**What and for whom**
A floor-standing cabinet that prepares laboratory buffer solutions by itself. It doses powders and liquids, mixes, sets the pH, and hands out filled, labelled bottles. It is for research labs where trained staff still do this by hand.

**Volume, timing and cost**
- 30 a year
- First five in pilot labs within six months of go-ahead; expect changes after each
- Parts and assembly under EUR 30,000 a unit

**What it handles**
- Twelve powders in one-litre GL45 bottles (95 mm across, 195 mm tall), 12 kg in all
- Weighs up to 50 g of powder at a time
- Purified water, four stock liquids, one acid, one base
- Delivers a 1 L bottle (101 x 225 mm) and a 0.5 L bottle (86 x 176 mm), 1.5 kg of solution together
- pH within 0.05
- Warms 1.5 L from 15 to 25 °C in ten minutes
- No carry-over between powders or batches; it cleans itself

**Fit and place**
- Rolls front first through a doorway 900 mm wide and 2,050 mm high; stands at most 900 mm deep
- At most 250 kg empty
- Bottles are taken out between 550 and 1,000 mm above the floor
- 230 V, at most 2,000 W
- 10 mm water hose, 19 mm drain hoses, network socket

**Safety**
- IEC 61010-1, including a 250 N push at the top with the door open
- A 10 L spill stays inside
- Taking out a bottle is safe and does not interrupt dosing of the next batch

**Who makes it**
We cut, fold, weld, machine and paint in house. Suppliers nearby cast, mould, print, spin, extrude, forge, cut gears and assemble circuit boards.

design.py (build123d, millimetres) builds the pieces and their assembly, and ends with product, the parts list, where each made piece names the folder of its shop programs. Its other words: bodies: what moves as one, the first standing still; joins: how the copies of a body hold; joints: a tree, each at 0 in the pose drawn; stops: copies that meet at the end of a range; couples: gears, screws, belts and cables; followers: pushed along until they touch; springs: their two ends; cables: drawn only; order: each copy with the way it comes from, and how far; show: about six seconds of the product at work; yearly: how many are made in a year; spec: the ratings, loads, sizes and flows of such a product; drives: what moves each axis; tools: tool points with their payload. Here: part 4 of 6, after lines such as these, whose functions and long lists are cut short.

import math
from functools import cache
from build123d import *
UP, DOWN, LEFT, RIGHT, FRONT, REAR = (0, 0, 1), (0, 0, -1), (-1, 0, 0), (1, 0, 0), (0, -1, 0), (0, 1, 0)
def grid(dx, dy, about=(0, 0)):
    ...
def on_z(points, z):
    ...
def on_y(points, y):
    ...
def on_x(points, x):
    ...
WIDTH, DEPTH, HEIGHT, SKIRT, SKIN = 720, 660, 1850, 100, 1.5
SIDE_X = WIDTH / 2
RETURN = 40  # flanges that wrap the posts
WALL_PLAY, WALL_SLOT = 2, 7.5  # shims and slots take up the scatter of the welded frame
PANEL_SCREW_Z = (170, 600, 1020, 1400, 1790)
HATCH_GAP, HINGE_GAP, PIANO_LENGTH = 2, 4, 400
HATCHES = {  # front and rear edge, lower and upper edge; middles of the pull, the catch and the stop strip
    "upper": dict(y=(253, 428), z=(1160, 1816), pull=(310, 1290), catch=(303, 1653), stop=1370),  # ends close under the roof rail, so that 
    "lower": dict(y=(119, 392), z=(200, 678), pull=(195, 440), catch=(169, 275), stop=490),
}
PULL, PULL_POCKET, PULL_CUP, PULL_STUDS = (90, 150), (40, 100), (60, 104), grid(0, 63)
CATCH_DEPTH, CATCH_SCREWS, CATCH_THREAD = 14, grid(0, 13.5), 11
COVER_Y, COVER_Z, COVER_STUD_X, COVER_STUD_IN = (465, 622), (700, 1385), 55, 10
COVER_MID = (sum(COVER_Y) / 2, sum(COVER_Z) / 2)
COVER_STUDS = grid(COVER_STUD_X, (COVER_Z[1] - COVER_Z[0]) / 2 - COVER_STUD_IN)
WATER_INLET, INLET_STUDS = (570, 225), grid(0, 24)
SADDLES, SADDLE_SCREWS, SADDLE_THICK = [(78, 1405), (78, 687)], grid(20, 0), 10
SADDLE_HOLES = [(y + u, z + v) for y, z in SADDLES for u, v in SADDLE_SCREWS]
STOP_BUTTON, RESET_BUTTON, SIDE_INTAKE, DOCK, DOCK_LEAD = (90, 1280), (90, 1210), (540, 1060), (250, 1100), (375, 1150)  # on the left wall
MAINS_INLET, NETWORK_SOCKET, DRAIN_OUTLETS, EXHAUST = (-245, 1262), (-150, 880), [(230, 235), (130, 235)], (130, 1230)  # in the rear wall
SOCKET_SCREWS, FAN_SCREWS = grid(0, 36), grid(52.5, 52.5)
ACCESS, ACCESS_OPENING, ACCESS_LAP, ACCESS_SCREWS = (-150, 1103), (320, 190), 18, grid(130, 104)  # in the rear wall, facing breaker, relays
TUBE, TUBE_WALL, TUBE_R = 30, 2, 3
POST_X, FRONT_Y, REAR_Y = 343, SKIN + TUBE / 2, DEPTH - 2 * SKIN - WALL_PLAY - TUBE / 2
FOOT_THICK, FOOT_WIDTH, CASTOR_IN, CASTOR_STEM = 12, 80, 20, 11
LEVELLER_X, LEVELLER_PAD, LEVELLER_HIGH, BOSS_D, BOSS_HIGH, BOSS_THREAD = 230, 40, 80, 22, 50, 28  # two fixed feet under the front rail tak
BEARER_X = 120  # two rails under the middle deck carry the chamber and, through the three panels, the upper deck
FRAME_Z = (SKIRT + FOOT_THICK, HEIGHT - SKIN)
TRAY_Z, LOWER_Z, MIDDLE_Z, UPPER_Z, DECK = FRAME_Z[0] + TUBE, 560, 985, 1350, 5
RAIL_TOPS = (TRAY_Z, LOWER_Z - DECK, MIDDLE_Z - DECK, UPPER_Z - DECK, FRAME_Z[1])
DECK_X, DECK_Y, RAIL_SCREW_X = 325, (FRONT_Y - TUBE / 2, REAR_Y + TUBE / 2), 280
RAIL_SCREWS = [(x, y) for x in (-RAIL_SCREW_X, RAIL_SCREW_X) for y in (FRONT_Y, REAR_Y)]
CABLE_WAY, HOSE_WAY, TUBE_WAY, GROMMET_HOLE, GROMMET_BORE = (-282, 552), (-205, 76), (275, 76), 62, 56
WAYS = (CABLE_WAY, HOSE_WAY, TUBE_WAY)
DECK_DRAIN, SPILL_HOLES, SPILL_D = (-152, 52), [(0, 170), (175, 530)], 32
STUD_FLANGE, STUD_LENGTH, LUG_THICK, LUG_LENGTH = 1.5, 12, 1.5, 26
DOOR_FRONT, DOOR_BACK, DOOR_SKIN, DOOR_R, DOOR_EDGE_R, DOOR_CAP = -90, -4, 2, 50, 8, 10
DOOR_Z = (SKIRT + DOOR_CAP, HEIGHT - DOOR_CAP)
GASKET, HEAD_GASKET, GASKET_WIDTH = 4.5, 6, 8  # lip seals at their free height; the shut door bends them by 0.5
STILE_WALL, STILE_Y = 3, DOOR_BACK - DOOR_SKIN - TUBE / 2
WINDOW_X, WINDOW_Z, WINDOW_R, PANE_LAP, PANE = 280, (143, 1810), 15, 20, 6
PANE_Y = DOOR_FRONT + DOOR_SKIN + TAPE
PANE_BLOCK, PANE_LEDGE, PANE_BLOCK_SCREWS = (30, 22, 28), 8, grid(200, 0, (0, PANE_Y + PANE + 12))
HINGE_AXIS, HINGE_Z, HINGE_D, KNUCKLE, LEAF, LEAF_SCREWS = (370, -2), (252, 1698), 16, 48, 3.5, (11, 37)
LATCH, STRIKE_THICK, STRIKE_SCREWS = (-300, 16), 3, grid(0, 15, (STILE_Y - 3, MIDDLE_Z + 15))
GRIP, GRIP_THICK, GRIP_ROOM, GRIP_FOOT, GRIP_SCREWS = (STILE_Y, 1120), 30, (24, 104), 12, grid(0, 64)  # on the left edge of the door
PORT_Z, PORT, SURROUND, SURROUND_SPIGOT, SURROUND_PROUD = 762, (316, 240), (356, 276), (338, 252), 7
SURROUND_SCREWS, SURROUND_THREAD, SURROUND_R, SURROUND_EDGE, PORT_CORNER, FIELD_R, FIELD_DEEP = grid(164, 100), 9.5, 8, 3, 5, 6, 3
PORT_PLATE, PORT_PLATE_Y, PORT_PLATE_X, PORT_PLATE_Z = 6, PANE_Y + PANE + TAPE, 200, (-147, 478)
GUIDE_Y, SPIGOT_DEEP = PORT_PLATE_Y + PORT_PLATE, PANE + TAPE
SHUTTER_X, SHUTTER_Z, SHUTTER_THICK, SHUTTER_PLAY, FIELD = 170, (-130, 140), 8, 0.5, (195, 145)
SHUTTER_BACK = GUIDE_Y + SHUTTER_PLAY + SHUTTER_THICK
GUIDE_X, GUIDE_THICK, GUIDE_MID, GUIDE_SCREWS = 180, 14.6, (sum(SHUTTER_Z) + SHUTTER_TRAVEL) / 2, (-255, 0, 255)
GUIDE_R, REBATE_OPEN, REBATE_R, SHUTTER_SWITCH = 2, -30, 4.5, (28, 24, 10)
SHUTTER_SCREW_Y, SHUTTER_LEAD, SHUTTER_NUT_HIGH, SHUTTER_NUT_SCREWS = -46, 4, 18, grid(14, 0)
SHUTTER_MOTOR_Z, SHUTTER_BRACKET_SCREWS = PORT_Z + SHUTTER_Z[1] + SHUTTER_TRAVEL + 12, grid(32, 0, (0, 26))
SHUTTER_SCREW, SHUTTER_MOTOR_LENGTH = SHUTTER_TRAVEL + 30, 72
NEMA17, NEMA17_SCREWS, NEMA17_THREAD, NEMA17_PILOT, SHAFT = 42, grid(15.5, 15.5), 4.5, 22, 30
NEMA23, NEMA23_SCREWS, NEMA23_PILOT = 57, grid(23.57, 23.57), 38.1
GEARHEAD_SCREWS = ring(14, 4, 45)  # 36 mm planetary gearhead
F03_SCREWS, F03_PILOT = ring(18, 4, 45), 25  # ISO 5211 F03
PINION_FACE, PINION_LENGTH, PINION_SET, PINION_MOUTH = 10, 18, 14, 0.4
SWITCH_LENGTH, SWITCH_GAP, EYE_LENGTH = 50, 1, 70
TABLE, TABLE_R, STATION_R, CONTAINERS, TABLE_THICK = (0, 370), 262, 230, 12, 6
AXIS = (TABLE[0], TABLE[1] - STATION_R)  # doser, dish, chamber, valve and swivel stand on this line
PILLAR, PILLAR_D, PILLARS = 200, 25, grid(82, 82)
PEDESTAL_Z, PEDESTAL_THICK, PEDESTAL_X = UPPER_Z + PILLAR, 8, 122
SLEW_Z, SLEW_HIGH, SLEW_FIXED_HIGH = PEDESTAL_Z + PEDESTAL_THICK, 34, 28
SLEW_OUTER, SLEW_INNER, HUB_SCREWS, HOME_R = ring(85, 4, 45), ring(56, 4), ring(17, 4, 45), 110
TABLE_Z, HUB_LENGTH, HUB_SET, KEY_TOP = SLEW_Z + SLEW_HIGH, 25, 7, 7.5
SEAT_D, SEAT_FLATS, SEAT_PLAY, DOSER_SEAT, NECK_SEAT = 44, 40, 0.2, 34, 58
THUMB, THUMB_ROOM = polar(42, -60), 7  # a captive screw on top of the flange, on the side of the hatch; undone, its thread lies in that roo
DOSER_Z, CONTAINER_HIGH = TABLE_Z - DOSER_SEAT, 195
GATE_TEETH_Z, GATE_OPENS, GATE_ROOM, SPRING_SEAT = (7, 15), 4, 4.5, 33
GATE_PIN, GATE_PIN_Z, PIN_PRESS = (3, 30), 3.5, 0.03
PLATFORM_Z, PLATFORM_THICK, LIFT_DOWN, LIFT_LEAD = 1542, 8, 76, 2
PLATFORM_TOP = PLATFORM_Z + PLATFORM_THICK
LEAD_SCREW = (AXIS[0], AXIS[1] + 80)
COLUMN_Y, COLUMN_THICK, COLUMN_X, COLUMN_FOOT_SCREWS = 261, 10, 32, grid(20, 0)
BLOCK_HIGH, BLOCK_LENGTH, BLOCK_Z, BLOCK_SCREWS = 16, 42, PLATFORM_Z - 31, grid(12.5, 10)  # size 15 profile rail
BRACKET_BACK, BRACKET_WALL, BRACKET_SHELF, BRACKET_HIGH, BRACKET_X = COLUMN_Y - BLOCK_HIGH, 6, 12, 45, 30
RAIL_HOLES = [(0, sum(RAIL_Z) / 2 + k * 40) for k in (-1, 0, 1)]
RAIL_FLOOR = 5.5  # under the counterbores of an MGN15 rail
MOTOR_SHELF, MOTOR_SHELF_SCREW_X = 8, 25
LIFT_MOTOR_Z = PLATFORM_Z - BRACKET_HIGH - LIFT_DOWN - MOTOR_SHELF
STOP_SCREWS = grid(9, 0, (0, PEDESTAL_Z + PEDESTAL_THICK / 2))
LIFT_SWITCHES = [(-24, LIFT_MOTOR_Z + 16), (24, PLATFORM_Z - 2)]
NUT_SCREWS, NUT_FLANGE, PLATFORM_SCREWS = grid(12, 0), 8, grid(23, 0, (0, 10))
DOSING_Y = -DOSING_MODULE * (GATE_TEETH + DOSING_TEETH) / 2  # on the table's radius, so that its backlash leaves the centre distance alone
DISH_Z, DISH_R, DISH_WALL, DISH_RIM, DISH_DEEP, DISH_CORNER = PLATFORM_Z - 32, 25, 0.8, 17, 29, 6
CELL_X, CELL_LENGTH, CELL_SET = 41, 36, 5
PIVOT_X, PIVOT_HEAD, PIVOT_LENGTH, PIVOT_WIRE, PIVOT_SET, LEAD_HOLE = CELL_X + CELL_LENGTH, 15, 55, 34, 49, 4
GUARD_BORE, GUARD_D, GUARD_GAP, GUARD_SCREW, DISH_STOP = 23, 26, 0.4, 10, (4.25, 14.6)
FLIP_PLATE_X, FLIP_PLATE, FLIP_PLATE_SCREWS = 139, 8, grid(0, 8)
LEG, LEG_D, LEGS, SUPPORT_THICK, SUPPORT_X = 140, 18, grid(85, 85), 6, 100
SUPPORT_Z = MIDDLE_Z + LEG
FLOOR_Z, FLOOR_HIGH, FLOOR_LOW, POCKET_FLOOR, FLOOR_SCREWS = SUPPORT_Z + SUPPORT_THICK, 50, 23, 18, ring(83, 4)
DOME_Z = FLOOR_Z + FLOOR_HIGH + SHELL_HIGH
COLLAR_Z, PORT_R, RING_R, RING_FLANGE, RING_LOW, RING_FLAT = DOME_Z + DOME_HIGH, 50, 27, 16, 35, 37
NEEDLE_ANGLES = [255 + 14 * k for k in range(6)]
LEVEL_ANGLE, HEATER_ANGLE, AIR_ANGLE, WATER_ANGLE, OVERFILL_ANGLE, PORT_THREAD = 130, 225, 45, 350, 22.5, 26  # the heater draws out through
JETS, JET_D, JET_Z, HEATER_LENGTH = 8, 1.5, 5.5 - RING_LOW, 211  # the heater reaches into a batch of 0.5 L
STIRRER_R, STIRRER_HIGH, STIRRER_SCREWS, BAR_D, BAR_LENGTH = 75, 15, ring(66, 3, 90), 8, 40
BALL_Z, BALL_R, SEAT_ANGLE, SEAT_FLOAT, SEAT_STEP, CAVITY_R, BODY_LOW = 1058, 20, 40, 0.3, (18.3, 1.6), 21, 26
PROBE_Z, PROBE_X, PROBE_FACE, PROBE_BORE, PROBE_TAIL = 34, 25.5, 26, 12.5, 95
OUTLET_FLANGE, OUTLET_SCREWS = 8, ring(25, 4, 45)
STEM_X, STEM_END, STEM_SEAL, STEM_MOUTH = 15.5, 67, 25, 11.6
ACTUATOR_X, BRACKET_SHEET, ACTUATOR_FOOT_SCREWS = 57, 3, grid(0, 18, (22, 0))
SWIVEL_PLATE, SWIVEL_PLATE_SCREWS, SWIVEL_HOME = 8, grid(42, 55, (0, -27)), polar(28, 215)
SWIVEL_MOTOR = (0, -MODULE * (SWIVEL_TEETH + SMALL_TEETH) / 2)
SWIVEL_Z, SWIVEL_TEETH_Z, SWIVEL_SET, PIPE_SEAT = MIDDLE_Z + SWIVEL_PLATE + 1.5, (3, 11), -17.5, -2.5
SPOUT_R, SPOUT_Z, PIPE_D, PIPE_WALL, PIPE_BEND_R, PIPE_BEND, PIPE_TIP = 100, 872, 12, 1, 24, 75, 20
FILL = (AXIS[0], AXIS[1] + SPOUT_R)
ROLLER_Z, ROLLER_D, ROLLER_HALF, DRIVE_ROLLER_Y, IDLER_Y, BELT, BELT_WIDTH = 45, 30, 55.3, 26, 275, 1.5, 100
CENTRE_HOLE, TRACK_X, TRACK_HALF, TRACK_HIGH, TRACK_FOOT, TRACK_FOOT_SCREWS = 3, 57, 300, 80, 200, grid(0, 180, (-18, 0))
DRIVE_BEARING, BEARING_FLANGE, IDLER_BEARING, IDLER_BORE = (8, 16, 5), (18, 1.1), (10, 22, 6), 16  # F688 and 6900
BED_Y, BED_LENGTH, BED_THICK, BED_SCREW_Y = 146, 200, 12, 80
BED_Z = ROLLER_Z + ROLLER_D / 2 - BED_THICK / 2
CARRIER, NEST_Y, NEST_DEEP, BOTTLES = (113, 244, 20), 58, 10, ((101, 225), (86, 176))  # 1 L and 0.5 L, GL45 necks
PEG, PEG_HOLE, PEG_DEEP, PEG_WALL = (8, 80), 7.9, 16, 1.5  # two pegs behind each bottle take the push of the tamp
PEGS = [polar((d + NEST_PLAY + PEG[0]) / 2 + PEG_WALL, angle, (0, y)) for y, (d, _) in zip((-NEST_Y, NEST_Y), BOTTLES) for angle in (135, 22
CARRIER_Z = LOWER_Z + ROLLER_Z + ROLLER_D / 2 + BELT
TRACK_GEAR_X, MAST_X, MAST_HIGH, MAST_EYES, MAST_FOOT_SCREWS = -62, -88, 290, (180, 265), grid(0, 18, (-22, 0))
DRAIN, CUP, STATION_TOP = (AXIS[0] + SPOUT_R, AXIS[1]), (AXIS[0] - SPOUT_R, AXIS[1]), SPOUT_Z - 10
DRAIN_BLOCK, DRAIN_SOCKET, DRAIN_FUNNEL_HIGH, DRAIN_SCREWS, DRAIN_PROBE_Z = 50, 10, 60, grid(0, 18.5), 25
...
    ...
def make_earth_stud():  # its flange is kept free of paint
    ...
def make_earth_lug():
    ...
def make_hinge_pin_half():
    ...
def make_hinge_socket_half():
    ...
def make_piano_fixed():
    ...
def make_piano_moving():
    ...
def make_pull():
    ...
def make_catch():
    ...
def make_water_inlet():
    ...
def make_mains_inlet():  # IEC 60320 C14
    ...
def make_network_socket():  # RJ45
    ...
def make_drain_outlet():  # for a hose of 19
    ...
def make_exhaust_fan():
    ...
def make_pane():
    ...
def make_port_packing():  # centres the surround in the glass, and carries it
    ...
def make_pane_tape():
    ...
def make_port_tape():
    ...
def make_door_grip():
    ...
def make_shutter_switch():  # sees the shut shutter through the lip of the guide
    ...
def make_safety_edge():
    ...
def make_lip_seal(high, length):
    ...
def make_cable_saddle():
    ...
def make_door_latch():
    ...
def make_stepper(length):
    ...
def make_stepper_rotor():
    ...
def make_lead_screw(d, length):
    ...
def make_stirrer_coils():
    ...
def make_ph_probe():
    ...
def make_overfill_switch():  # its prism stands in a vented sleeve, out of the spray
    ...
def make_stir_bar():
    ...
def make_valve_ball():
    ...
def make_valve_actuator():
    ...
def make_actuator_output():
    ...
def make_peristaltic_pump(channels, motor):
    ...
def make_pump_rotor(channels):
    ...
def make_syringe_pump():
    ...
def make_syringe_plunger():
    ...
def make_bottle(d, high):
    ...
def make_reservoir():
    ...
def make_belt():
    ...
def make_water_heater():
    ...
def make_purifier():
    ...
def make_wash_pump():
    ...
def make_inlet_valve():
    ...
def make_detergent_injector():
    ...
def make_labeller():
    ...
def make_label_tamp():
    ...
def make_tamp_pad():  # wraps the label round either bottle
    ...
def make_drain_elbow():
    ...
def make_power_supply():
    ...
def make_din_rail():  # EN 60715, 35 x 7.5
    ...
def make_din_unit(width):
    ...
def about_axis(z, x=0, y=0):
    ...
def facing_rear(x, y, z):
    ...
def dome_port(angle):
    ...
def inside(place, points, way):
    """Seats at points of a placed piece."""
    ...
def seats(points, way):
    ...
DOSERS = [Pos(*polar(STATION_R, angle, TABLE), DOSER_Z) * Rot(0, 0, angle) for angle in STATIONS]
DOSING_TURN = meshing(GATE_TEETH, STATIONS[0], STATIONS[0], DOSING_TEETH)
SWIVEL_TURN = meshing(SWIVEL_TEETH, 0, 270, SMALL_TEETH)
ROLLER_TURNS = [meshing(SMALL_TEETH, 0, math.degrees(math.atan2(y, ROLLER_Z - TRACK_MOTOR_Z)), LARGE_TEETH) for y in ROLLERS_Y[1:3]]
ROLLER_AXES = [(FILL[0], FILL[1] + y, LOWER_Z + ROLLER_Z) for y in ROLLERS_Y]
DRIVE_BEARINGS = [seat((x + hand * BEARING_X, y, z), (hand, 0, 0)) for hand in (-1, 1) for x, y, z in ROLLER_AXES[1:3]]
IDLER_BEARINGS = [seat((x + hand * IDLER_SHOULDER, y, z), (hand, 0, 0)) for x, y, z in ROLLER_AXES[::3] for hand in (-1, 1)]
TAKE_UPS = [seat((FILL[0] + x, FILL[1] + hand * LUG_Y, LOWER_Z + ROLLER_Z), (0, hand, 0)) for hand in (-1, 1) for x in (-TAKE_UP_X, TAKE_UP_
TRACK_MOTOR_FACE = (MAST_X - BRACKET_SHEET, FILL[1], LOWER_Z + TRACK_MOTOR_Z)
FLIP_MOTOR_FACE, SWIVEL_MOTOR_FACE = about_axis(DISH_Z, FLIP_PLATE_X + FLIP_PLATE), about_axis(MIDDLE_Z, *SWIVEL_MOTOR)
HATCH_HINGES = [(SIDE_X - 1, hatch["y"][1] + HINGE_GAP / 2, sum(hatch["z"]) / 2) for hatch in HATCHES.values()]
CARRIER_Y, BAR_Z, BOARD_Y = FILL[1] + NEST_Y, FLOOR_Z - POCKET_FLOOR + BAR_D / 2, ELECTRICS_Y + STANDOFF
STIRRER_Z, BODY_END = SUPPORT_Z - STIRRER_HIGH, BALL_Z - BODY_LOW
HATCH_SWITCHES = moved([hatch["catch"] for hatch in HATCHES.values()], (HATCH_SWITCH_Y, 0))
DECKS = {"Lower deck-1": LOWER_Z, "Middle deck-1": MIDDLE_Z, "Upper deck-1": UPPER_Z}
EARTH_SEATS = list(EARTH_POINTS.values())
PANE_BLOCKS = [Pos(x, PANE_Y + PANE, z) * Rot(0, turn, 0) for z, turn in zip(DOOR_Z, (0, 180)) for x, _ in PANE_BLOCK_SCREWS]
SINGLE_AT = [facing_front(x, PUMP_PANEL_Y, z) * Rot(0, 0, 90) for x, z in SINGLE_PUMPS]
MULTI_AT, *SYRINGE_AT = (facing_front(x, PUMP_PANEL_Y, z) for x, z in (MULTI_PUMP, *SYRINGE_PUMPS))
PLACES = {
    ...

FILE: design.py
    "Post": [Pos(-POST_X, FRONT_Y, FRAME_Z[0])] + [Pos(x, REAR_Y, FRAME_Z[0]) * Rot(0, 0, 180) for x in (POST_X, -POST_X)],
    "Cross rail": [Pos(0, y, z - TUBE / 2) for y in (FRONT_Y, REAR_Y) for z in RAIL_TOPS],
    "Side rail": [Pos(x, (FRONT_Y + REAR_Y) / 2, z - TUBE / 2) for x in (POST_X, -POST_X) for z in RAIL_TOPS[::2]]
    + [Pos(x, (FRONT_Y + REAR_Y) / 2, RAIL_TOPS[2] - TUBE / 2) for x in (BEARER_X, -BEARER_X)],
    "Foot plate": [Pos(x, y, SKIRT) * Rot(0, 0, turn) for x, y, turn in ((POST_X, FRONT_Y, 90), (-POST_X, FRONT_Y, 0), (POST_X, REAR_Y, 180), (-POST_X, REAR_Y, 270))],
    "Castor": [Pos(x, y) * Rot(0, 0, turn) for x in (CASTOR_IN - POST_X, POST_X - CASTOR_IN) for y, turn in ((FRONT_Y + CASTOR_IN, 0), (REAR_Y - CASTOR_IN, 180))],
    "Foot boss": [Pos(x, FRONT_Y, FRAME_Z[0] - BOSS_HIGH) for x in (-LEVELLER_X, LEVELLER_X)],
    "Foot nut": [seat((x, FRONT_Y, FRAME_Z[0] - BOSS_HIGH), DOWN) for x in (-LEVELLER_X, LEVELLER_X)],
    "Levelling foot": [Pos(x, FRONT_Y) for x in (-LEVELLER_X, LEVELLER_X)],
    "Cable saddle": [Pos(SIDE_X - SKIN, *at) for at in SADDLES],
    "Earth stud": EARTH_SEATS[:6] + EARTH_SEATS[11:],
    "Door earth stud": EARTH_SEATS[6:7],
    "Tray earth stud": EARTH_SEATS[7:8],
    "Deck earth stud": EARTH_SEATS[8:11],
    "Earth lug": [at * Pos(0, 0, STUD_FLANGE) for at in EARTH_SEATS],
    "Earth nut": [at * Pos(0, 0, STUD_FLANGE + LUG_THICK) for at in EARTH_SEATS],
    "Tray washer": seats(on_z(RAIL_SCREWS, TRAY_FLOOR), UP),
    "Grommet": [Pos(*way, z) for z in DECKS.values() for way in WAYS] + [facing_rear(PLATE_PASS[0], ELECTRICS_Y, PLATE_PASS[1])],
    "Wall shim": seats([(x, REAR_Y + TUBE / 2, z) for x in (POST_X, -POST_X) for z in PANEL_SCREW_Z], REAR),
    "Button nut": seats(on_x([STOP_BUTTON, RESET_BUTTON], SKIN - SIDE_X), RIGHT),
    "Drain outlet": [facing_rear(x, DEPTH, z) for x, z in DRAIN_OUTLETS],
    "Hatch strike": [Pos(SIDE_X - SKIN, *hatch["catch"]) for hatch in HATCHES.values()],
    "Hatch catch": [Pos(SIDE_X - SKIN, *hatch["catch"]) for hatch in HATCHES.values()],
    "Hatch stop": [Pos(SIDE_X - SKIN, hatch["y"][0] - HATCH_GAP, hatch["stop"]) for hatch in HATCHES.values()],
    "Hatch switch": seats(on_x(HATCH_SWITCHES, SIDE_X - SKIN - SWITCH_GAP), RIGHT),
    "Pull": [Pos(SIDE_X, *hatch["pull"]) for hatch in HATCHES.values()],
    "Hatch hinge": [Pos(at) for at in HATCH_HINGES],
    "Hatch leaf": [Pos(at) for at in HATCH_HINGES],
    "Cover strip": [Pos(SIDE_X - SKIN, COVER_MID[0], z) * Rot(turn, 0, 0) for z, turn in ((COVER_Z[1] - COVER_STUD_IN, 0), (COVER_Z[0] + COVER_STUD_IN, 180))],
    "Cover stud": seats(on_x(moved(COVER_STUDS, COVER_MID), SIDE_X), LEFT),
    "Cover nut": seats(on_x(moved(COVER_STUDS, COVER_MID), SIDE_X - 2 * SKIN), LEFT),
    "Pull nut": seats(on_x([stud for hatch in HATCHES.values() for stud in moved(PULL_STUDS, hatch["pull"])], SIDE_X - SKIN), LEFT),
    "Inlet nut": seats(on_x(moved(INLET_STUDS, WATER_INLET), SIDE_X - SKIN), LEFT),
    "Hinge pin half": [Pos(*HINGE_AXIS, z) for z in HINGE_Z],
    "Hinge socket half": [Pos(*HINGE_AXIS, z) for z in HINGE_Z],
    "Door cap": [Pos(0, 0, DOOR_Z[1]), Pos(0, 0, DOOR_Z[0]) * Rot(0, 180, 0)],
    "Door gasket": [Pos(hand * (SIDE_X - RETURN + 5), DOOR_BACK, DOOR_Z[0]) for hand in (1, -1)],
    "Pane block": PANE_BLOCKS,
    "Shutter guide": [facing_front(x, GUIDE_Y, PORT_Z + GUIDE_MID) * Rot(0, 0, turn) for x, turn in ((GUIDE_X, 0), (-GUIDE_X, 180))],
    "Reservoir": [Pos(*at, TRAY_FLOOR) for at in CANS + [DETERGENT]],
    "Conveyor side": [Pos(FILL[0] + x, FILL[1], LOWER_Z) * Rot(0, 0, turn) for x, turn in ((-TRACK_X, 180), (TRACK_X, 0))],
    "Drive outer ring": DRIVE_BEARINGS,
    "Drive inner ring": DRIVE_BEARINGS,
    "Idler outer ring": IDLER_BEARINGS,
    "Idler inner ring": IDLER_BEARINGS,
    "Idler axle": seats(ROLLER_AXES[::3], LEFT),
    "Take-up nut": [at * seat((0, 0, -BRACKET_SHEET), DOWN) for at in TAKE_UPS],
    "Bottle peg": [Pos(FILL[0] + x, CARRIER_Y + y, CARRIER_Z + CARRIER[2] - PEG_DEEP) for x, y in PEGS],
    "Belt bed": [Pos(FILL[0], FILL[1] + y, LOWER_Z + BED_Z) for y in (-BED_Y, BED_Y)],
    "Belt": [Pos(FILL[0], FILL[1] + hand * (IDLER_Y + DRIVE_ROLLER_Y) / 2, LOWER_Z + ROLLER_Z) for hand in (-1, 1)],
    "Idler roller": seats(ROLLER_AXES[::3], LEFT),
    "Drive roller": [seat(at, LEFT, turn) for at, turn in zip(ROLLER_AXES[1:3], ROLLER_TURNS)],
    "End stop": seats(on_x(moved(END_STOPS, (FILL[1], LOWER_Z)), FILL[0] - TRACK_X), RIGHT),
    "Bottle sensor": [Pos(*FILL, CARRIER_Z - 2.5)] + [seat((MAST_X + 18, FILL[1], LOWER_Z + z), RIGHT) for z in MAST_EYES],
    "Sensor nut": [seat((*FILL, LOWER_Z - DECK), DOWN)] + [seat((MAST_X - BRACKET_SHEET, FILL[1], LOWER_Z + z), LEFT) for z in MAST_EYES],
    "Small pinion": [seat((TRACK_GEAR_X, *TRACK_MOTOR_FACE[1:]), LEFT), seat(about_axis(SWIVEL_Z + SWIVEL_TEETH_Z[0] - 1, *SWIVEL_MOTOR), UP, SWIVEL_TURN)],
    "Large pinion": [seat((TRACK_GEAR_X, y, z), LEFT, turn) for (_, y, z), turn in zip(ROLLER_AXES[1:3], ROLLER_TURNS)],
    "Dosing pinion": [seat(about_axis(DOSER_Z + GATE_TEETH_Z[0] - 1, y=DOSING_Y), UP, DOSING_TURN)],
    "Stepper": [seat(TRACK_MOTOR_FACE, RIGHT, -90), seat(SWIVEL_MOTOR_FACE, UP, 180), seat(FLIP_MOTOR_FACE, LEFT, 90)],
    "Stepper rotor": [seat(TRACK_MOTOR_FACE, RIGHT), seat(SWIVEL_MOTOR_FACE, UP, SWIVEL_TURN), seat(FLIP_MOTOR_FACE, LEFT, -90)],
    "Proximity switch": [Pos(about_axis(SWIVEL_Z + SWIVEL_TEETH_Z[0] - SWITCH_GAP, *SWIVEL_HOME)), Pos(TABLE[0] - HOME_R, TABLE[1], TABLE_Z - SWITCH_GAP)]
    + seats(on_y(LIFT_SWITCHES, BRACKET_BACK + SWITCH_GAP), FRONT),
    "Switch nut": seats([about_axis(MIDDLE_Z, *SWIVEL_HOME), (TABLE[0] - HOME_R, TABLE[1], PEDESTAL_Z)], DOWN)
    + seats(on_y(LIFT_SWITCHES, COLUMN_Y + COLUMN_THICK), REAR)
    + seats(on_x(HATCH_SWITCHES, SIDE_X - SKIN - CATCH_DEPTH), RIGHT)
    + seats(on_x(HATCH_SWITCHES, SIDE_X - 2 * SKIN - CATCH_DEPTH), LEFT),
    "Pillar": [Pos(*CUP, LOWER_Z)] + [Pos(*at, UPPER_Z) for at in moved(PILLARS, TABLE)],
    "Chamber leg": [Pos(*at, MIDDLE_Z) for at in moved(LEGS, AXIS)],
    "Valve seat": [seat(about_axis(BALL_Z + BALL_R), DOWN), seat(about_axis(BALL_Z - BALL_R), UP)],
    "Seat seal": [Pos(about_axis(BALL_Z + hand * (BALL_R - SEAT_STEP[1] / 2))) for hand in (1, -1)],
    "Inlet needle": [Pos(dome_port(angle)) for angle in NEEDLE_ANGLES],
    "Hose fitting": [Pos(dome_port(AIR_ANGLE)), seat(about_axis(COLLAR_Z + RING_FLANGE / 2, -RING_FLAT), LEFT)],
    "Doser housing": DOSERS,
    "Gate gear": DOSERS,
    "Dosing screw": DOSERS,
    "Agitator": [at * Pos(0, 0, AGITATOR_Z) for at in DOSERS],
    "Gate pin": [at * seat((-GATE_PIN[1] / 2, 0, GATE_PIN_Z), RIGHT) for at in DOSERS],
    "Gate spring": [at * Pos(0, 0, GATE_TEETH_Z[1]) for at in DOSERS],
    "Powder container": [at * Pos(0, 0, NECK_SEAT) for at in DOSERS],
    "Thumb screw": [at * Pos(*THUMB, DOSER_FLANGE[1]) for at in DOSERS],
    "Single pump": SINGLE_AT,
    "Single pump rotor": SINGLE_AT,
    "Syringe pump": SYRINGE_AT,
    "Syringe plunger": SYRINGE_AT,
    "Standoff": seats(on_y(BOARD_POSTS, ELECTRICS_Y - PANEL_SHEET), REAR),
    **{name: [facing_rear(x, BOARD_Y, z) for x, z in places] for name, (_, places) in BOARDS.items()},
    **{name: [facing_rear(DIN_RAIL[0] + x + 25 * k, ELECTRICS_Y, DIN_RAIL[1]) for k in range(1 + (name == "Heater relay"))] for name, (x, _) in DIN_UNITS.items()},
}
LIFT_MOTOR, SHUTTER_MOTOR = seat((*LEAD_SCREW, LIFT_MOTOR_Z), UP, 180), seat((0, SHUTTER_SCREW_Y, SHUTTER_MOTOR_Z), DOWN)
DOSING_MOTOR, TABLE_MOTOR = seat(about_axis(PLATFORM_Z, y=DOSING_Y), UP, 180), seat((*TABLE, PEDESTAL_Z), UP, 180)
PIVOT_AT, STEM_AT, CELL_AT = (seat(about_axis(DISH_Z, x), RIGHT, 90) for x in (PIVOT_X, DISH_R, CELL_X))
GUIDE_BACKS = on_y(moved(SHUTTER_GUIDE_SCREWS, (0, PORT_Z)), GUIDE_Y + GUIDE_THICK)
SHUTTER_SWITCH_AT = facing_front(*GUIDE_BACKS[3])
DOCK_AT = Pos(-SIDE_X - DOCK_SIZE[1] / 2, *DOCK) * Rot(0, 0, 90)
TRACK_SIDE_SCREWS = moved(BED_SCREWS + END_STOPS, (FILL[1], LOWER_Z))

POSTS = ["Hinge post-1", "Post-1", "Post-2", "Post-3"]  # front right, front left, rear right, rear left

SET_NUTS = {  # threads in tube and sheet, by the copy that carries them
    "Rivet nut": {
        **{f"Cross rail-{5 * side + k}": seats(on_z(grid(RAIL_SCREW_X, 0, (0, y)), z), UP) for side, y in enumerate((FRONT_Y, REAR_Y)) for k, z in enumerate(RAIL_TOPS, 1)},
        "Hinge post-1": seats([(POST_X, FRONT_Y - TUBE / 2, z - down) for z in HINGE_Z for down in LEAF_SCREWS], FRONT),
        "Hinge stile-1": seats([(POST_X, STILE_Y + TUBE / 2, z + up) for z in HINGE_Z for up in LEAF_SCREWS], REAR),
    },
    "Small rivet nut": {
        **{post: inside(at, [(0, -TUBE / 2, z - FRAME_Z[0]) for z in PANEL_SCREW_Z], FRONT) for post, at in zip(POSTS, PLACES["Hinge post"] + PLACES["Post"])},
        "Latch stile-1": seats(on_x(STRIKE_SCREWS, STRIKE_X), RIGHT) + seats(on_x(moved(GRIP_SCREWS, GRIP), STRIKE_X - TUBE), LEFT),
    },
    "Clinch nut": {
        **{
            host: seats(on_z(points, MIDDLE_Z + PANEL_SHEET), UP) + seats(on_z(points, MIDDLE_Z + BAY_HIGH - PANEL_SHEET), DOWN)
            for host, points in (("Pump panel-1", PUMP_PANEL_SCREWS), ("Stock panel-1", STOCK_PANEL_SCREWS), ("Electrical plate-1", ELECTRICS_SCREWS))
        },
        **{f"Conveyor side-{k}": inside(at, on_z(TRACK_FOOT_SCREWS, BRACKET_SHEET), UP) for k, at in enumerate(PLACES["Conveyor side"], 1)},
        "Wet rack-1": seats(on_z(WET_SCREWS, WET_RACK_Z - RACK_SHEET), DOWN),
        "Sensor mast-1": seats(on_z(MAST_SCREWS, LOWER_Z + BRACKET_SHEET), UP),
        "Actuator bracket-1": seats(on_z(ACTUATOR_SCREWS, MIDDLE_Z + BRACKET_SHEET), UP),
    },
    "Medium clinch nut": {
        "Pump panel-1": seats(on_y(PUMP_MOUNTS, PUMP_PANEL_Y + PANEL_SHEET), REAR),
        "Stock panel-1": seats(on_y(STOCK_MOUNTS, PUMP_PANEL_Y + PANEL_SHEET), REAR),
        "Electrical plate-1": seats(on_y(moved(DIN_SCREWS, DIN_RAIL), ELECTRICS_Y - PANEL_SHEET), FRONT),
        "Rear panel-1": seats(on_y(moved(ACCESS_SCREWS, ACCESS), DEPTH - SKIN), FRONT),
    },
    "Small clinch nut": {"Rear panel-1": seats(on_y(REAR_SOCKET_SCREWS, DEPTH - SKIN), FRONT)},
}
PLACES.update({name: [at for some in hosts.values() for at in some] for name, hosts in SET_NUTS.items()})

SCREWS = {  # size, and where each head bears; those in metal are set with thread lock
    "Tray screw": ("ISO7380 M5x12", seats(on_z(RAIL_SCREWS, TRAY_FLOOR + 1), UP)),
    "Deck screw": ("ISO7380 M5x16", seats([at for z in (LOWER_Z, MIDDLE_Z, UPPER_Z) for at in on_z(RAIL_SCREWS, z)], UP)),
    "Roof screw": ("ISO7380 M5x12", seats(on_z(RAIL_SCREWS, HEIGHT), UP)),
    "Front screw": ("ISO7380 M4x12", seats([(x, 0, z) for x in (POST_X, -POST_X) for z in PANEL_SCREW_Z], FRONT)),
    "Rear screw": ("ISO7380 M4x12", seats([(x, DEPTH, z) for x in (POST_X, -POST_X) for z in PANEL_SCREW_Z], REAR)),
    "Fan screw": ("ISO7380 M4x12", seats(on_y(moved(FAN_SCREWS, EXHAUST), DEPTH), REAR)),
    "Access screw": ("ISO7380 M4x8", seats(on_y(moved(ACCESS_SCREWS, ACCESS), DEPTH + SKIN), REAR)),
    "Socket screw": ("ISO7380 M3x8", seats(on_y(REAR_SOCKET_SCREWS, DEPTH + 3), REAR)),
    "Catch screw": ("ISO7380 M4x10", seats(on_x([at for hatch in HATCHES.values() for at in moved(CATCH_SCREWS, hatch["catch"])], SIDE_X), RIGHT)),
    "Post hinge screw": ("ISO10642 M5x16", seats([(POST_X, -LEAF, z - down) for z in HINGE_Z for down in LEAF_SCREWS], FRONT)),
    "Door hinge screw": ("ISO10642 M5x16", seats([(POST_X, DOOR_BACK + LEAF, z + up) for z in HINGE_Z for up in LEAF_SCREWS], REAR)),
    "Strike screw": ("ISO7380 M4x12", seats(on_x(STRIKE_SCREWS, STRIKE_X + STRIKE_THICK), RIGHT)),
    "Grip screw": ("ISO7380 M4x25", seats(on_x(moved(GRIP_SCREWS, GRIP), -SIDE_X - GRIP_FOOT), LEFT)),
    "Saddle screw": ("ISO7380 M3x8", seats(on_x(SADDLE_HOLES, SIDE_X), RIGHT)),
    "Pane block screw": ("ISO4762 M5x35", [at * seat((0, PANE_BLOCK_SCREWS[0][1] - PANE_Y - PANE, PANE_BLOCK[2]), UP) for at in PANE_BLOCKS]),
    "Surround screw": ("ISO10642 M4x14", seats(on_y(moved(SURROUND_SCREWS, (0, PORT_Z)), GUIDE_Y), REAR)),
    "Guide screw": ("ISO4762 M4x20", seats(GUIDE_BACKS[:3] + GUIDE_BACKS[4:], REAR)),
    "Shutter switch screw": ("ISO4762 M4x30", inside(SHUTTER_SWITCH_AT, [(0, 0, -SHUTTER_SWITCH[2])], DOWN)),
    "Shutter nut screw": ("ISO4762 M4x35", seats(on_y(moved(SHUTTER_NUT_SCREWS, (0, PORT_Z + SHUTTER_NUT_Z)), SHUTTER_BACK + 30), REAR)),
    "Shutter bracket screw": ("ISO7380 M4x8", seats(on_y(moved(SHUTTER_MOUNT, (0, PORT_Z)), GUIDE_Y + 2), REAR)),
    "Shutter motor screw": ("ISO7380 M3x6", inside(SHUTTER_MOTOR, on_z(NEMA17_SCREWS, 2), UP)),
    "Rack screw": ("ISO7380 M5x10", seats(on_z(WET_SCREWS, WET_RACK_Z + 3), UP)),
    "Conveyor screw": ("ISO7380 M5x12", [seat((FILL[0] + hand * (TRACK_X + BRACKET_SHEET), y, z), (hand, 0, 0)) for hand in (-1, 1) for y, z in TRACK_SIDE_SCREWS]),
    "Conveyor motor screw": ("ISO7380 M3x6", inside(PLACES["Stepper"][0], on_z(NEMA17_SCREWS, BRACKET_SHEET), UP)),
    "Take-up screw": ("ISO4762 M4x25", TAKE_UPS),
    "Lower deck screw": ("ISO7380 M5x12", seats(on_z(LOWER_DECK_SCREWS, LOWER_Z - DECK), DOWN)),
    "Drain screw": ("ISO7380 M5x16", seats(on_z(moved(DRAIN_SCREWS, DRAIN), LOWER_Z - DECK), DOWN)),
    "Pillar foot screw": ("ISO7380 M6x16", seats([(*CUP, LOWER_Z - DECK)] + on_z(moved(PILLARS, TABLE), UPPER_Z - DECK), DOWN)),
    "Pillar head screw": ("ISO7380 M6x20", seats(on_z(moved(PILLARS, TABLE), SLEW_Z), UP)),
    "Middle deck screw": ("ISO7380 M5x12", seats(on_z(ACTUATOR_SCREWS + MIDDLE_DECK_SCREWS, MIDDLE_Z - DECK), DOWN)),
    "Dock screw": ("ISO7380 M5x12", seats(on_x(moved(DOCK_SCREWS, DOCK), SKIN - SIDE_X), RIGHT)),
    "Swivel plate screw": ("ISO7380 M5x16", seats(on_z(moved(SWIVEL_PLATE_SCREWS, AXIS), MIDDLE_Z + SWIVEL_PLATE), UP)),
    "Swivel motor screw": ("ISO7380 M3x12", inside(PLACES["Stepper"][1], on_z(NEMA17_SCREWS, SWIVEL_PLATE), UP)),
    "Pipe set screw": ("ISO4026 M4x4", [seat(about_axis(SWIVEL_Z + SWIVEL_SET, PIPE_D / 2 + 4), RIGHT)]),
    "Leg foot screw": ("ISO7380 M6x16", seats(on_z(moved(LEGS, AXIS), MIDDLE_Z - DECK), DOWN)),
    "Leg head screw": ("ISO7380 M6x16", seats(on_z(moved(LEGS, AXIS), FLOOR_Z), UP)),
    "Chamber screw": ("ISO7380 M5x16", seats(on_z(moved(FLOOR_SCREWS, AXIS), SUPPORT_Z), DOWN)),
    "Stirrer screw": ("ISO4762 M4x20", seats(on_z(moved(STIRRER_SCREWS, AXIS), STIRRER_Z), DOWN)),
    "Outlet screw": ("ISO4762 M4x16", seats(on_z(moved(OUTLET_SCREWS, AXIS), BODY_END - OUTLET_FLANGE), DOWN)),
    "Actuator screw": ("ISO7380 M5x10", seats(on_x(moved(F03_SCREWS, (AXIS[1], BALL_Z)), ACTUATOR_X - BRACKET_SHEET), LEFT)),
    "Pump screw": ("ISO7380 M4x8", seats(on_y(PUMP_MOUNTS + STOCK_MOUNTS, PUMP_PANEL_Y - 3), FRONT)),
    "Supply screw": ("ISO7380 M4x6", seats(on_y(moved(SUPPLY_SCREWS, SUPPLY), ELECTRICS_Y - PANEL_SHEET), FRONT)),
    "DIN rail screw": ("ISO7380 M4x6", seats(on_y(moved(DIN_SCREWS, DIN_RAIL), ELECTRICS_Y + 1), REAR)),
    "Board screw": ("ISO7380 M3x8", seats(on_y(BOARD_POSTS, BOARD_Y + BOARD_THICK), REAR)),
    "Bay screw": ("ISO7380 M5x12", seats(on_z(BAY_SCREWS, UPPER_Z), UP)),

    "Column screw": ("ISO7380 M5x16", seats(on_z(COLUMN_SCREWS, UPPER_Z - DECK), DOWN)),
    "Dryer screw": ("ISO7380 M5x12", seats(on_z(moved(DRYER_SCREWS, DRYER), UPPER_Z - DECK), DOWN)),
    "Gearbox screw": ("ISO7380 M5x16", seats(on_z(moved(NEMA23_SCREWS, TABLE), SLEW_Z), UP)),
    "Hub set screw": ("ISO4026 M5x10", [seat((TABLE[0] - 15.99, TABLE[1], TABLE_Z - HUB_LENGTH + HUB_SET), LEFT)]),
    "Slewing ring screw": ("ISO4762 M5x35", seats(on_z(moved(SLEW_OUTER, TABLE), SLEW_Z + SLEW_FIXED_HIGH), UP)),
    "Turntable screw": ("ISO7380 M5x16", seats(on_z(moved(SLEW_INNER + HUB_SCREWS, TABLE), TABLE_Z + TABLE_THICK), UP)),
    "Rail screw": ("ISO4762 M3x14", seats(on_y(RAIL_HOLES, COLUMN_Y - RAIL_FLOOR), FRONT)),
    "Shelf screw": ("ISO4762 M4x20", seats(on_y(MOTOR_SHELF_SCREWS, COLUMN_Y + COLUMN_THICK), REAR)),
    "Stop screw": ("ISO4762 M4x30", seats(on_y(STOP_SCREWS, COLUMN_Y - STOP_THICK), FRONT)),
    "Lift motor screw": ("ISO7380 M3x12", inside(LIFT_MOTOR, on_z(NEMA17_SCREWS, MOTOR_SHELF), UP)),
    "Carriage screw": ("ISO4762 M3x10", seats(on_y(moved(BLOCK_SCREWS, (0, BLOCK_Z)), BRACKET_BACK - BRACKET_WALL), FRONT)),
    "Lift nut screw": ("ISO4762 M4x16", seats(on_z(moved(NUT_SCREWS, LEAD_SCREW), PLATFORM_Z - BRACKET_SHELF - NUT_FLANGE), DOWN)),
    "Platform screw": ("ISO7380 M4x16", seats(on_z(moved(PLATFORM_SCREWS, LEAD_SCREW) + moved(HANGER_SCREWS, AXIS), PLATFORM_TOP), UP)),
    "Dosing motor screw": ("ISO7380 M3x12", inside(DOSING_MOTOR, on_z(GEARHEAD_SCREWS, PLATFORM_THICK), UP)),
    "Flip motor screw": ("ISO7380 M3x12", inside(PLACES["Stepper"][2], on_z(NEMA17_SCREWS, FLIP_PLATE), UP)),
    "Pivot set screw": ("ISO4026 M3x4", inside(STEM_AT, [(6.5, 0, STEM_LENGTH - CELL_SET)], RIGHT) + inside(PIVOT_AT, [(6, 0, PIVOT_SET)], RIGHT)),
    "Cell set screw": ("ISO4026 M3x8", inside(PIVOT_AT, [(10.5, 0, CELL_SET)], RIGHT)),
    "Guard screw": ("ISO4762 M3x6", inside(PIVOT_AT, [(0, -GUARD_D / 2, GUARD_SCREW)], FRONT)),  # its head meets the dish stop
    "Pinion set screw": ("ISO4026 M3x5", [at * seat((flat + 5, 0, PINION_SET), RIGHT) for name, flat in (("Small pinion", 2), ("Large pinion", ROLLER_FLAT), ("Dosing pinion", ROLLER_FLAT)) for at in PLACES[name]]),
}
PLACES |= {name: places for name, (_, places) in SCREWS.items()}


def copies(name, piece):
    return [place * piece for place in PLACES[name]]


def din_units(name):
    return copies(name, make_din_unit(DIN_UNITS[name][1]))


def screws(name):
    return copies(name, make_screw(SCREWS[name][0]))


if __name__ == "__main__":
    assembly = Compound(children=[
        *copies("Hinge post", make_hinge_post()),  # Hinge post
        *copies("Post", make_post()),  # Post
        *copies("Cross rail", make_cross_rail()),  # Cross rail
        *copies("Side rail", make_side_rail()),  # Side rail
        *copies("Foot plate", make_foot_plate()),  # Foot plate
        *copies("Castor", make_castor()),  # Castor
        *copies("Foot boss", make_foot_boss()),  # Foot boss
        Pos(TUBE / 2 - POST_X, REAR_Y - TUBE / 2, TRAY_Z - TUBE / 2) * make_ballast(),  # Ballast-1
        *copies("Levelling foot", make_levelling_foot()),  # Levelling foot
        *copies("Foot nut", make_nut(12)),  # Foot nut
        *copies("Rivet nut", make_rivet_nut(5)),  # Rivet nut
        *copies("Small rivet nut", make_rivet_nut(4)),  # Small rivet nut
        *copies("Clinch nut", make_clinch_nut(5)),  # Clinch nut
        *copies("Medium clinch nut", make_clinch_nut(4)),  # Medium clinch nut
        *copies("Small clinch nut", make_clinch_nut(3)),  # Small clinch nut
        *copies("Earth stud", make_earth_stud()),  # Earth stud
        *copies("Door earth stud", make_earth_stud()),  # Door earth stud
        *copies("Tray earth stud", make_earth_stud()),  # Tray earth stud
        *copies("Deck earth stud", make_earth_stud()),  # Deck earth stud
        *copies("Earth lug", make_earth_lug()),  # Earth lug
        *copies("Earth nut", make_nut(5)),  # Earth nut
        Pos(0, 0, LOWER_Z) * make_lower_deck(),  # Lower deck-1
        Pos(0, 0, MIDDLE_Z) * make_middle_deck(),  # Middle deck-1
        Pos(0, 0, UPPER_Z) * make_upper_deck(),  # Upper deck-1
        Pos(0, 0, LOWER_Z) * make_lower_kerb(),  # Lower kerb-1
        Pos(0, 0, MIDDLE_Z) * make_middle_kerb(),  # Middle kerb-1
        Pos(0, 0, UPPER_Z) * make_upper_kerb(),  # Upper kerb-1
        Pos(*DECK_DRAIN, MIDDLE_Z - DECK) * make_round((19, -30, -9), (25, -9, 0), (20, 0, DECK), bore=15),  # Deck drain-1
        *copies("Grommet", make_bush(GROMMET_BORE, GROMMET_HOLE, 8, 70, 3)),  # Grommet
        Pos(SIDE_X, 0, 0) * make_right_panel(),  # Right panel-1
        Pos(-SIDE_X, 0, 0) * make_left_panel(),  # Left panel-1
        Pos(0, DEPTH, 0) * make_rear_panel(),  # Rear panel-1
        Pos(ACCESS[0], DEPTH + SKIN, ACCESS[1]) * make_access_cover(),  # Access cover-1
        *copies("Wall shim", make_round((12, 0, WALL_PLAY), bore=4.3)),  # Wall shim
        Pos(0, 0, FRAME_Z[1]) * make_top_panel(),  # Top panel-1
        Pos(SIDE_X, 0, 0) * make_upper_hatch(),  # Upper hatch-1
        Pos(SIDE_X, 0, 0) * make_lower_hatch(),  # Lower hatch-1
        *copies("Hatch hinge", make_piano_fixed()),  # Hatch hinge
        *copies("Hatch leaf", make_piano_moving()),  # Hatch leaf
        *copies("Hatch strike", make_hatch_strike()),  # Hatch strike
        *copies("Hatch catch", make_catch()),  # Hatch catch
        *copies("Hatch stop", make_hatch_stop()),  # Hatch stop
        *copies("Hatch switch", make_round((8, -SWITCH_LENGTH, 0))),  # Hatch switch
        *copies("Pull", make_pull()),  # Pull
        *copies("Pull nut", make_nut(4)),  # Pull nut
        Pos(SIDE_X, *COVER_MID) * make_service_cover(),  # Service cover-1
        *copies("Cover strip", make_cover_strip()),  # Cover strip
        *copies("Cover stud", make_round((3, 0, 10))),  # Cover stud
        *copies("Cover nut", make_nut(3)),  # Cover nut
        Pos(SIDE_X, *WATER_INLET) * make_water_inlet(),  # Water inlet-1
        *copies("Inlet nut", make_nut(4)),  # Inlet nut
        *copies("Cable saddle", make_cable_saddle()),  # Cable saddle
        seat((-SIDE_X, *DOCK_LEAD), LEFT) * make_bush(9, 12, 4, 16, 1.5),  # Wall grommet-1
        seat((-SIDE_X, *STOP_BUTTON), LEFT) * make_round((22, -45, 0), (30, 0, 12), (20, 12, 18), (40, 18, 30)),  # Emergency stop button-1
        seat((-SIDE_X, *RESET_BUTTON), LEFT) * make_round((22, -45, 0), (30, 0, 8), (22, 8, 11)),  # Reset button-1
        *copies("Button nut", make_nut(22)),  # Button nut
        facing_rear(MAINS_INLET[0], DEPTH, MAINS_INLET[1]) * make_mains_inlet(),  # Mains inlet-1
        facing_rear(NETWORK_SOCKET[0], DEPTH, NETWORK_SOCKET[1]) * make_network_socket(),  # Network socket-1
        *copies("Drain outlet", make_drain_outlet()),  # Drain outlet
        facing_rear(EXHAUST[0], DEPTH - SKIN, EXHAUST[1]) * make_exhaust_fan(),  # Exhaust fan-1
        Pos(0, 0, 0) * make_door_skin(),  # Door skin-1
        *copies("Door cap", make_door_cap()),  # Door cap
        Pos(POST_X, STILE_Y, DOOR_Z[0]) * make_hinge_stile(),  # Hinge stile-1
        Pos(-POST_X, STILE_Y, DOOR_Z[0]) * make_latch_stile(),  # Latch stile-1
        *copies("Hinge pin half", make_hinge_pin_half()),  # Hinge pin half
        *copies("Hinge socket half", make_hinge_socket_half()),  # Hinge socket half
        Pos(STRIKE_X, 0, 0) * make_door_strike(),  # Door strike-1
        Pos(*LATCH, MIDDLE_Z) * make_door_latch(),  # Door latch-1
        *copies("Door gasket", make_lip_seal(GASKET, DOOR_Z[1] - DOOR_Z[0])),  # Door gasket
        seat((1 + RETURN - SIDE_X, SKIN, DOOR_Z[1] + 4.5), RIGHT) * make_lip_seal(HEAD_GASKET, 2 * (SIDE_X - RETURN - 1)),  # Head gasket-1
        Pos(-SIDE_X, *GRIP) * make_door_grip(),  # Door grip-1
        Pos(0, PANE_Y, 0) * make_pane_tape(),  # Pane tape-1
        Pos(0, PANE_Y, 0) * make_pane(),  # Pane-1
        Pos(0, PANE_Y, 0) * make_port_packing(),  # Port packing-1
        *copies("Pane block", make_pane_block()),  # Pane block
        Pos(0, PORT_PLATE_Y, PORT_Z) * make_port_tape(),  # Port tape-1
        facing_front(0, PANE_Y, PORT_Z) * make_port_surround(),  # Port surround-1
        Pos(0, PORT_PLATE_Y, PORT_Z) * make_port_plate(),  # Port plate-1
        facing_front(0, GUIDE_Y + SHUTTER_PLAY, PORT_Z) * make_shutter(),  # Shutter-1
        *copies("Shutter guide", make_shutter_guide()),  # Shutter guide
        Pos(0, GUIDE_Y + SHUTTER_PLAY, PORT_Z + SHUTTER_Z[0]) * make_safety_edge(),  # Safety edge-1
        SHUTTER_SWITCH_AT * make_shutter_switch(),  # Shutter switch-1
        Pos(0, SHUTTER_SCREW_Y, PORT_Z + SHUTTER_NUT_Z) * make_shutter_nut(),  # Shutter nut-1
        Pos(0, SHUTTER_SCREW_Y, SHUTTER_MOTOR_Z) * make_shutter_bracket(),  # Shutter bracket-1
        SHUTTER_MOTOR * make_stepper(SHUTTER_MOTOR_LENGTH),  # Shutter motor-1
        SHUTTER_MOTOR * make_lead_screw(8, SHUTTER_SCREW),  # Shutter lead screw-1
        Pos(0, 0, TRAY_Z) * make_drip_tray(),  # Drip tray-1
        *copies("Tray washer", make_round((10, 0, 1), bore=5.3)),  # Tray washer
        Pos(0, 0, TRAY_FLOOR) * make_wet_rack(),  # Wet rack-1
        Pos(0, 0, TRAY_FLOOR) * make_reservoir_rack(),  # Reservoir rack-1
        *copies("Reservoir", make_reservoir()),  # Reservoir
        Pos(*HEATER, WET_RACK_Z) * make_water_heater(),  # Water heater-1
        Pos(*PURIFIER, WET_RACK_Z) * make_purifier(),  # Purifier-1
        Pos(*WASH_PUMP, WET_RACK_Z) * make_wash_pump(),  # Wash pump-1
        Pos(*INLET_VALVE, WET_RACK_Z) * make_inlet_valve(),  # Inlet valve-1
        Pos(*INJECTOR, WET_RACK_Z) * make_detergent_injector(),  # Detergent injector-1
        Pos(*LEAK_SENSOR, TRAY_FLOOR) * make_round((30, 0, 14)),  # Leak sensor-1
        *copies("Conveyor side", make_conveyor_side()),  # Conveyor side
        *copies("Drive outer ring", make_round((BEARING_FLANGE[0], 0, BEARING_FLANGE[1]), (DRIVE_BEARING[1], BEARING_FLANGE[1], DRIVE_BEARING[2]), bore=11)),  # Drive outer ring
        *copies("Drive inner ring", make_round((10.6, 0, DRIVE_BEARING[2]), bore=DRIVE_BEARING[0])),  # Drive inner ring
        *copies("Idler outer ring", make_idler_outer_ring()),  # Idler outer ring
        *copies("Idler inner ring", make_round((13.8, 0, IDLER_BEARING[2]), bore=IDLER_BEARING[0])),  # Idler inner ring
        *copies("Idler axle", make_idler_axle()),  # Idler axle
        *copies("Take-up nut", make_nut(4)),  # Take-up nut
        *copies("Belt bed", make_belt_bed()),  # Belt bed
        *copies("Idler roller", make_idler_roller()),  # Idler roller
        *copies("Drive roller", make_drive_roller()),  # Drive roller
        *copies("Belt", make_belt()),  # Belt
        *copies("End stop", make_end_stop()),  # End stop
        Pos(FILL[0], CARRIER_Y, CARRIER_Z) * make_bottle_carrier(),  # Bottle carrier-1
        *copies("Bottle peg", make_dowel(*PEG)),  # Bottle peg
        Pos(FILL[0], CARRIER_Y - NEST_Y, CARRIER_Z + CARRIER[2] - NEST_DEEP) * make_bottle(*BOTTLES[0]),  # Litre bottle-1
        Pos(FILL[0], CARRIER_Y + NEST_Y, CARRIER_Z + CARRIER[2] - NEST_DEEP) * make_bottle(*BOTTLES[1]),  # Half-litre bottle-1
        Pos(MAST_X - BRACKET_SHEET, FILL[1], LOWER_Z) * make_sensor_mast(),  # Sensor mast-1
        *copies("Bottle sensor", make_round((12, -EYE_LENGTH, 0))),  # Bottle sensor
        *copies("Sensor nut", make_nut(12)),  # Sensor nut
        *copies("Stepper", make_stepper(52)),  # Stepper
        *copies("Stepper rotor", make_stepper_rotor()),  # Stepper rotor
        *copies("Small pinion", make_small_pinion()),  # Small pinion
        *copies("Large pinion", make_large_pinion()),  # Large pinion
        *copies("Dosing pinion", make_dosing_pinion()),  # Dosing pinion
        *copies("Proximity switch", make_round((8, -SWITCH_LENGTH, 0))),  # Proximity switch
        *copies("Switch nut", make_nut(8)),  # Switch nut
        Pos(*LABELLER, LOWER_Z) * make_labeller(),  # Labeller-1
        Pos(*LABELLER, LOWER_Z) * make_label_tamp(),  # Label tamp-1
        Pos(LABELLER[0] + TAMP_FACE, FILL[1], LOWER_Z + TAMP_Z) * make_tamp_pad(),  # Tamp pad-1
        Pos(*DRAIN, LOWER_Z) * make_drain_block(),  # Drain block-1
        Pos(*DRAIN, LOWER_Z + DRAIN_BLOCK - DRAIN_SOCKET) * make_drain_pipe(),  # Drain pipe-1
        Pos(*DRAIN, STATION_TOP - DRAIN_FUNNEL_HIGH) * make_drain_funnel(),  # Drain funnel-1
        Pos(*DRAIN, LOWER_Z) * make_drain_elbow(),  # Hose tail-1
        seat((DRAIN[0] + 20, DRAIN[1], LOWER_Z + DRAIN_PROBE_Z), RIGHT) * make_round((6, -22, -10), (12, -10, 0), (18, 0, 40)),  # Conductivity probe-1
        *copies("Pillar", make_pillar()),  # Pillar
        Pos(*CUP, LOWER_Z + PILLAR) * make_storage_cup(),  # Storage cup-1
        Pos(about_axis(MIDDLE_Z)) * make_swivel_plate(),  # Swivel plate-1
        Pos(about_axis(MIDDLE_Z + SWIVEL_PLATE)) * make_bush(20, 23, SWIVEL_PLATE, 30, 1.5),  # Swivel bush-1
        Pos(about_axis(SWIVEL_Z)) * make_swivel_gear(),  # Swivel gear-1
        Pos(about_axis(SWIVEL_Z + PIPE_SEAT)) * make_pivot_pipe(),  # Pivot pipe-1
        *copies("Chamber leg", make_chamber_leg()),  # Chamber leg
        Pos(about_axis(SUPPORT_Z)) * make_support_plate(),  # Support plate-1
        Pos(about_axis(FLOOR_Z)) * make_chamber_floor(),  # Chamber floor-1
        Pos(about_axis(FLOOR_Z + FLOOR_HIGH)) * make_chamber_shell(),  # Chamber shell-1
        Pos(about_axis(DOME_Z)) * make_chamber_dome(),  # Chamber dome-1
        Pos(about_axis(COLLAR_Z)) * make_spray_ring(),  # Spray ring-1
        Pos(about_axis(COLLAR_Z + RING_FLANGE)) * make_inlet_funnel(),  # Inlet funnel-1
        *copies("Inlet needle", make_round((3.2, -42, -PORT_THREAD), (6, -PORT_THREAD, 0), (9, 0, 12), bore=1.6)),  # Inlet needle
        Pos(dome_port(WATER_ANGLE)) * make_round((6, -42, -PORT_THREAD), (10, -PORT_THREAD, 0), (14, 0, 16), bore=4),  # Water needle-1
        *copies("Hose fitting", make_round((10, -14, 0), (14, 0, 16), bore=6)),  # Hose fitting
        Pos(dome_port(LEVEL_ANGLE)) * make_round((12, -28, 0), (17, 0, 6), (12, 6, 30)),  # Level sensor-1
        Pos(dome_port(OVERFILL_ANGLE)) * make_overfill_switch(),  # Overfill switch-1
        Pos(dome_port(HEATER_ANGLE)) * make_round((12, -HEATER_LENGTH, -PORT_THREAD), (14, -PORT_THREAD, 0), (21, 0, 26)),  # Immersion heater-1
        Pos(about_axis(SUPPORT_Z)) * make_stirrer_coils(),  # Stirrer coils-1
        Pos(about_axis(BAR_Z)) * make_stir_bar(),  # Stir bar-1
        Pos(about_axis(BALL_Z)) * make_valve_body(),  # Valve body-1
        *copies("Valve seat", make_valve_seat()),  # Valve seat
        *copies("Seat seal", make_o_ring(37, 2)),  # Seat seal
        Pos(about_axis(BALL_Z)) * make_valve_ball(),  # Valve ball-1
        seat(about_axis(BALL_Z), RIGHT) * make_valve_stem(),  # Valve stem-1
        seat(about_axis(BALL_Z, STEM_SEAL), RIGHT) * make_o_ring(7.5, 1.5),  # Stem seal-1
        Pos(about_axis(BODY_END)) * make_valve_outlet(),  # Valve outlet-1
        Pos(about_axis(BODY_END + OUTLET_SEALS[0])) * make_o_ring(2 * SWIVEL_GROOVE, 2),  # Swivel seal-1
        Pos(about_axis(BODY_END + OUTLET_SEALS[1])) * make_o_ring(39, 2),  # Outlet seal-1
        seat(about_axis(BALL_Z + PROBE_Z, PROBE_X), RIGHT) * make_ph_probe(),  # pH probe-1
        seat(about_axis(BALL_Z + PROBE_Z, -PROBE_X), LEFT) * make_round((4, -20, -15), (8, -15, 0), (14, 0, 24)),  # Temperature probe-1
        Pos(about_axis(MIDDLE_Z, ACTUATOR_X)) * make_actuator_bracket(),  # Actuator bracket-1
        Pos(about_axis(BALL_Z, ACTUATOR_X)) * make_valve_actuator(),  # Valve actuator-1
        Pos(about_axis(BALL_Z, ACTUATOR_X)) * make_actuator_output(),  # Actuator output-1
        Pos(0, PUMP_PANEL_Y, MIDDLE_Z) * make_pump_panel(),  # Pump panel-1
        Pos(0, PUMP_PANEL_Y, MIDDLE_Z) * make_stock_panel(),  # Stock panel-1
        *copies("Single pump", make_peristaltic_pump(1, NEMA17)),  # Single pump
        *copies("Single pump rotor", make_pump_rotor(1)),  # Single pump rotor
        MULTI_AT * make_peristaltic_pump(4, NEMA23),  # Four-channel pump-1
        MULTI_AT * make_pump_rotor(4),  # Four-channel rotor-1
        *copies("Syringe pump", make_syringe_pump()),  # Syringe pump
        *copies("Syringe plunger", make_syringe_plunger()),  # Syringe plunger
        Pos(0, ELECTRICS_Y, MIDDLE_Z) * Rot(0, 0, 180) * make_electrical_plate(),  # Electrical plate-1
        facing_rear(SUPPLY[0], ELECTRICS_Y, SUPPLY[1]) * make_power_supply(),  # Power supply-1
        facing_rear(DIN_RAIL[0], ELECTRICS_Y, DIN_RAIL[1]) * make_din_rail(),  # DIN rail-1
        *din_units("Breaker"),  # Breaker
        *din_units("Safety relay"),  # Safety relay
        *din_units("Port relay"),  # Port relay
        *din_units("Fill relay"),  # Fill relay
        *din_units("Contactor"),  # Contactor
        *din_units("Heater relay"),  # Heater relay
        *din_units("Terminal block"),  # Terminal block
        *din_units("Edge relay"),  # Edge relay
        *din_units("pH amplifier"),  # pH amplifier
        *copies("Standoff", make_round((4.2, 0, STANDOFF + PANEL_SHEET), bore=3)),  # Standoff
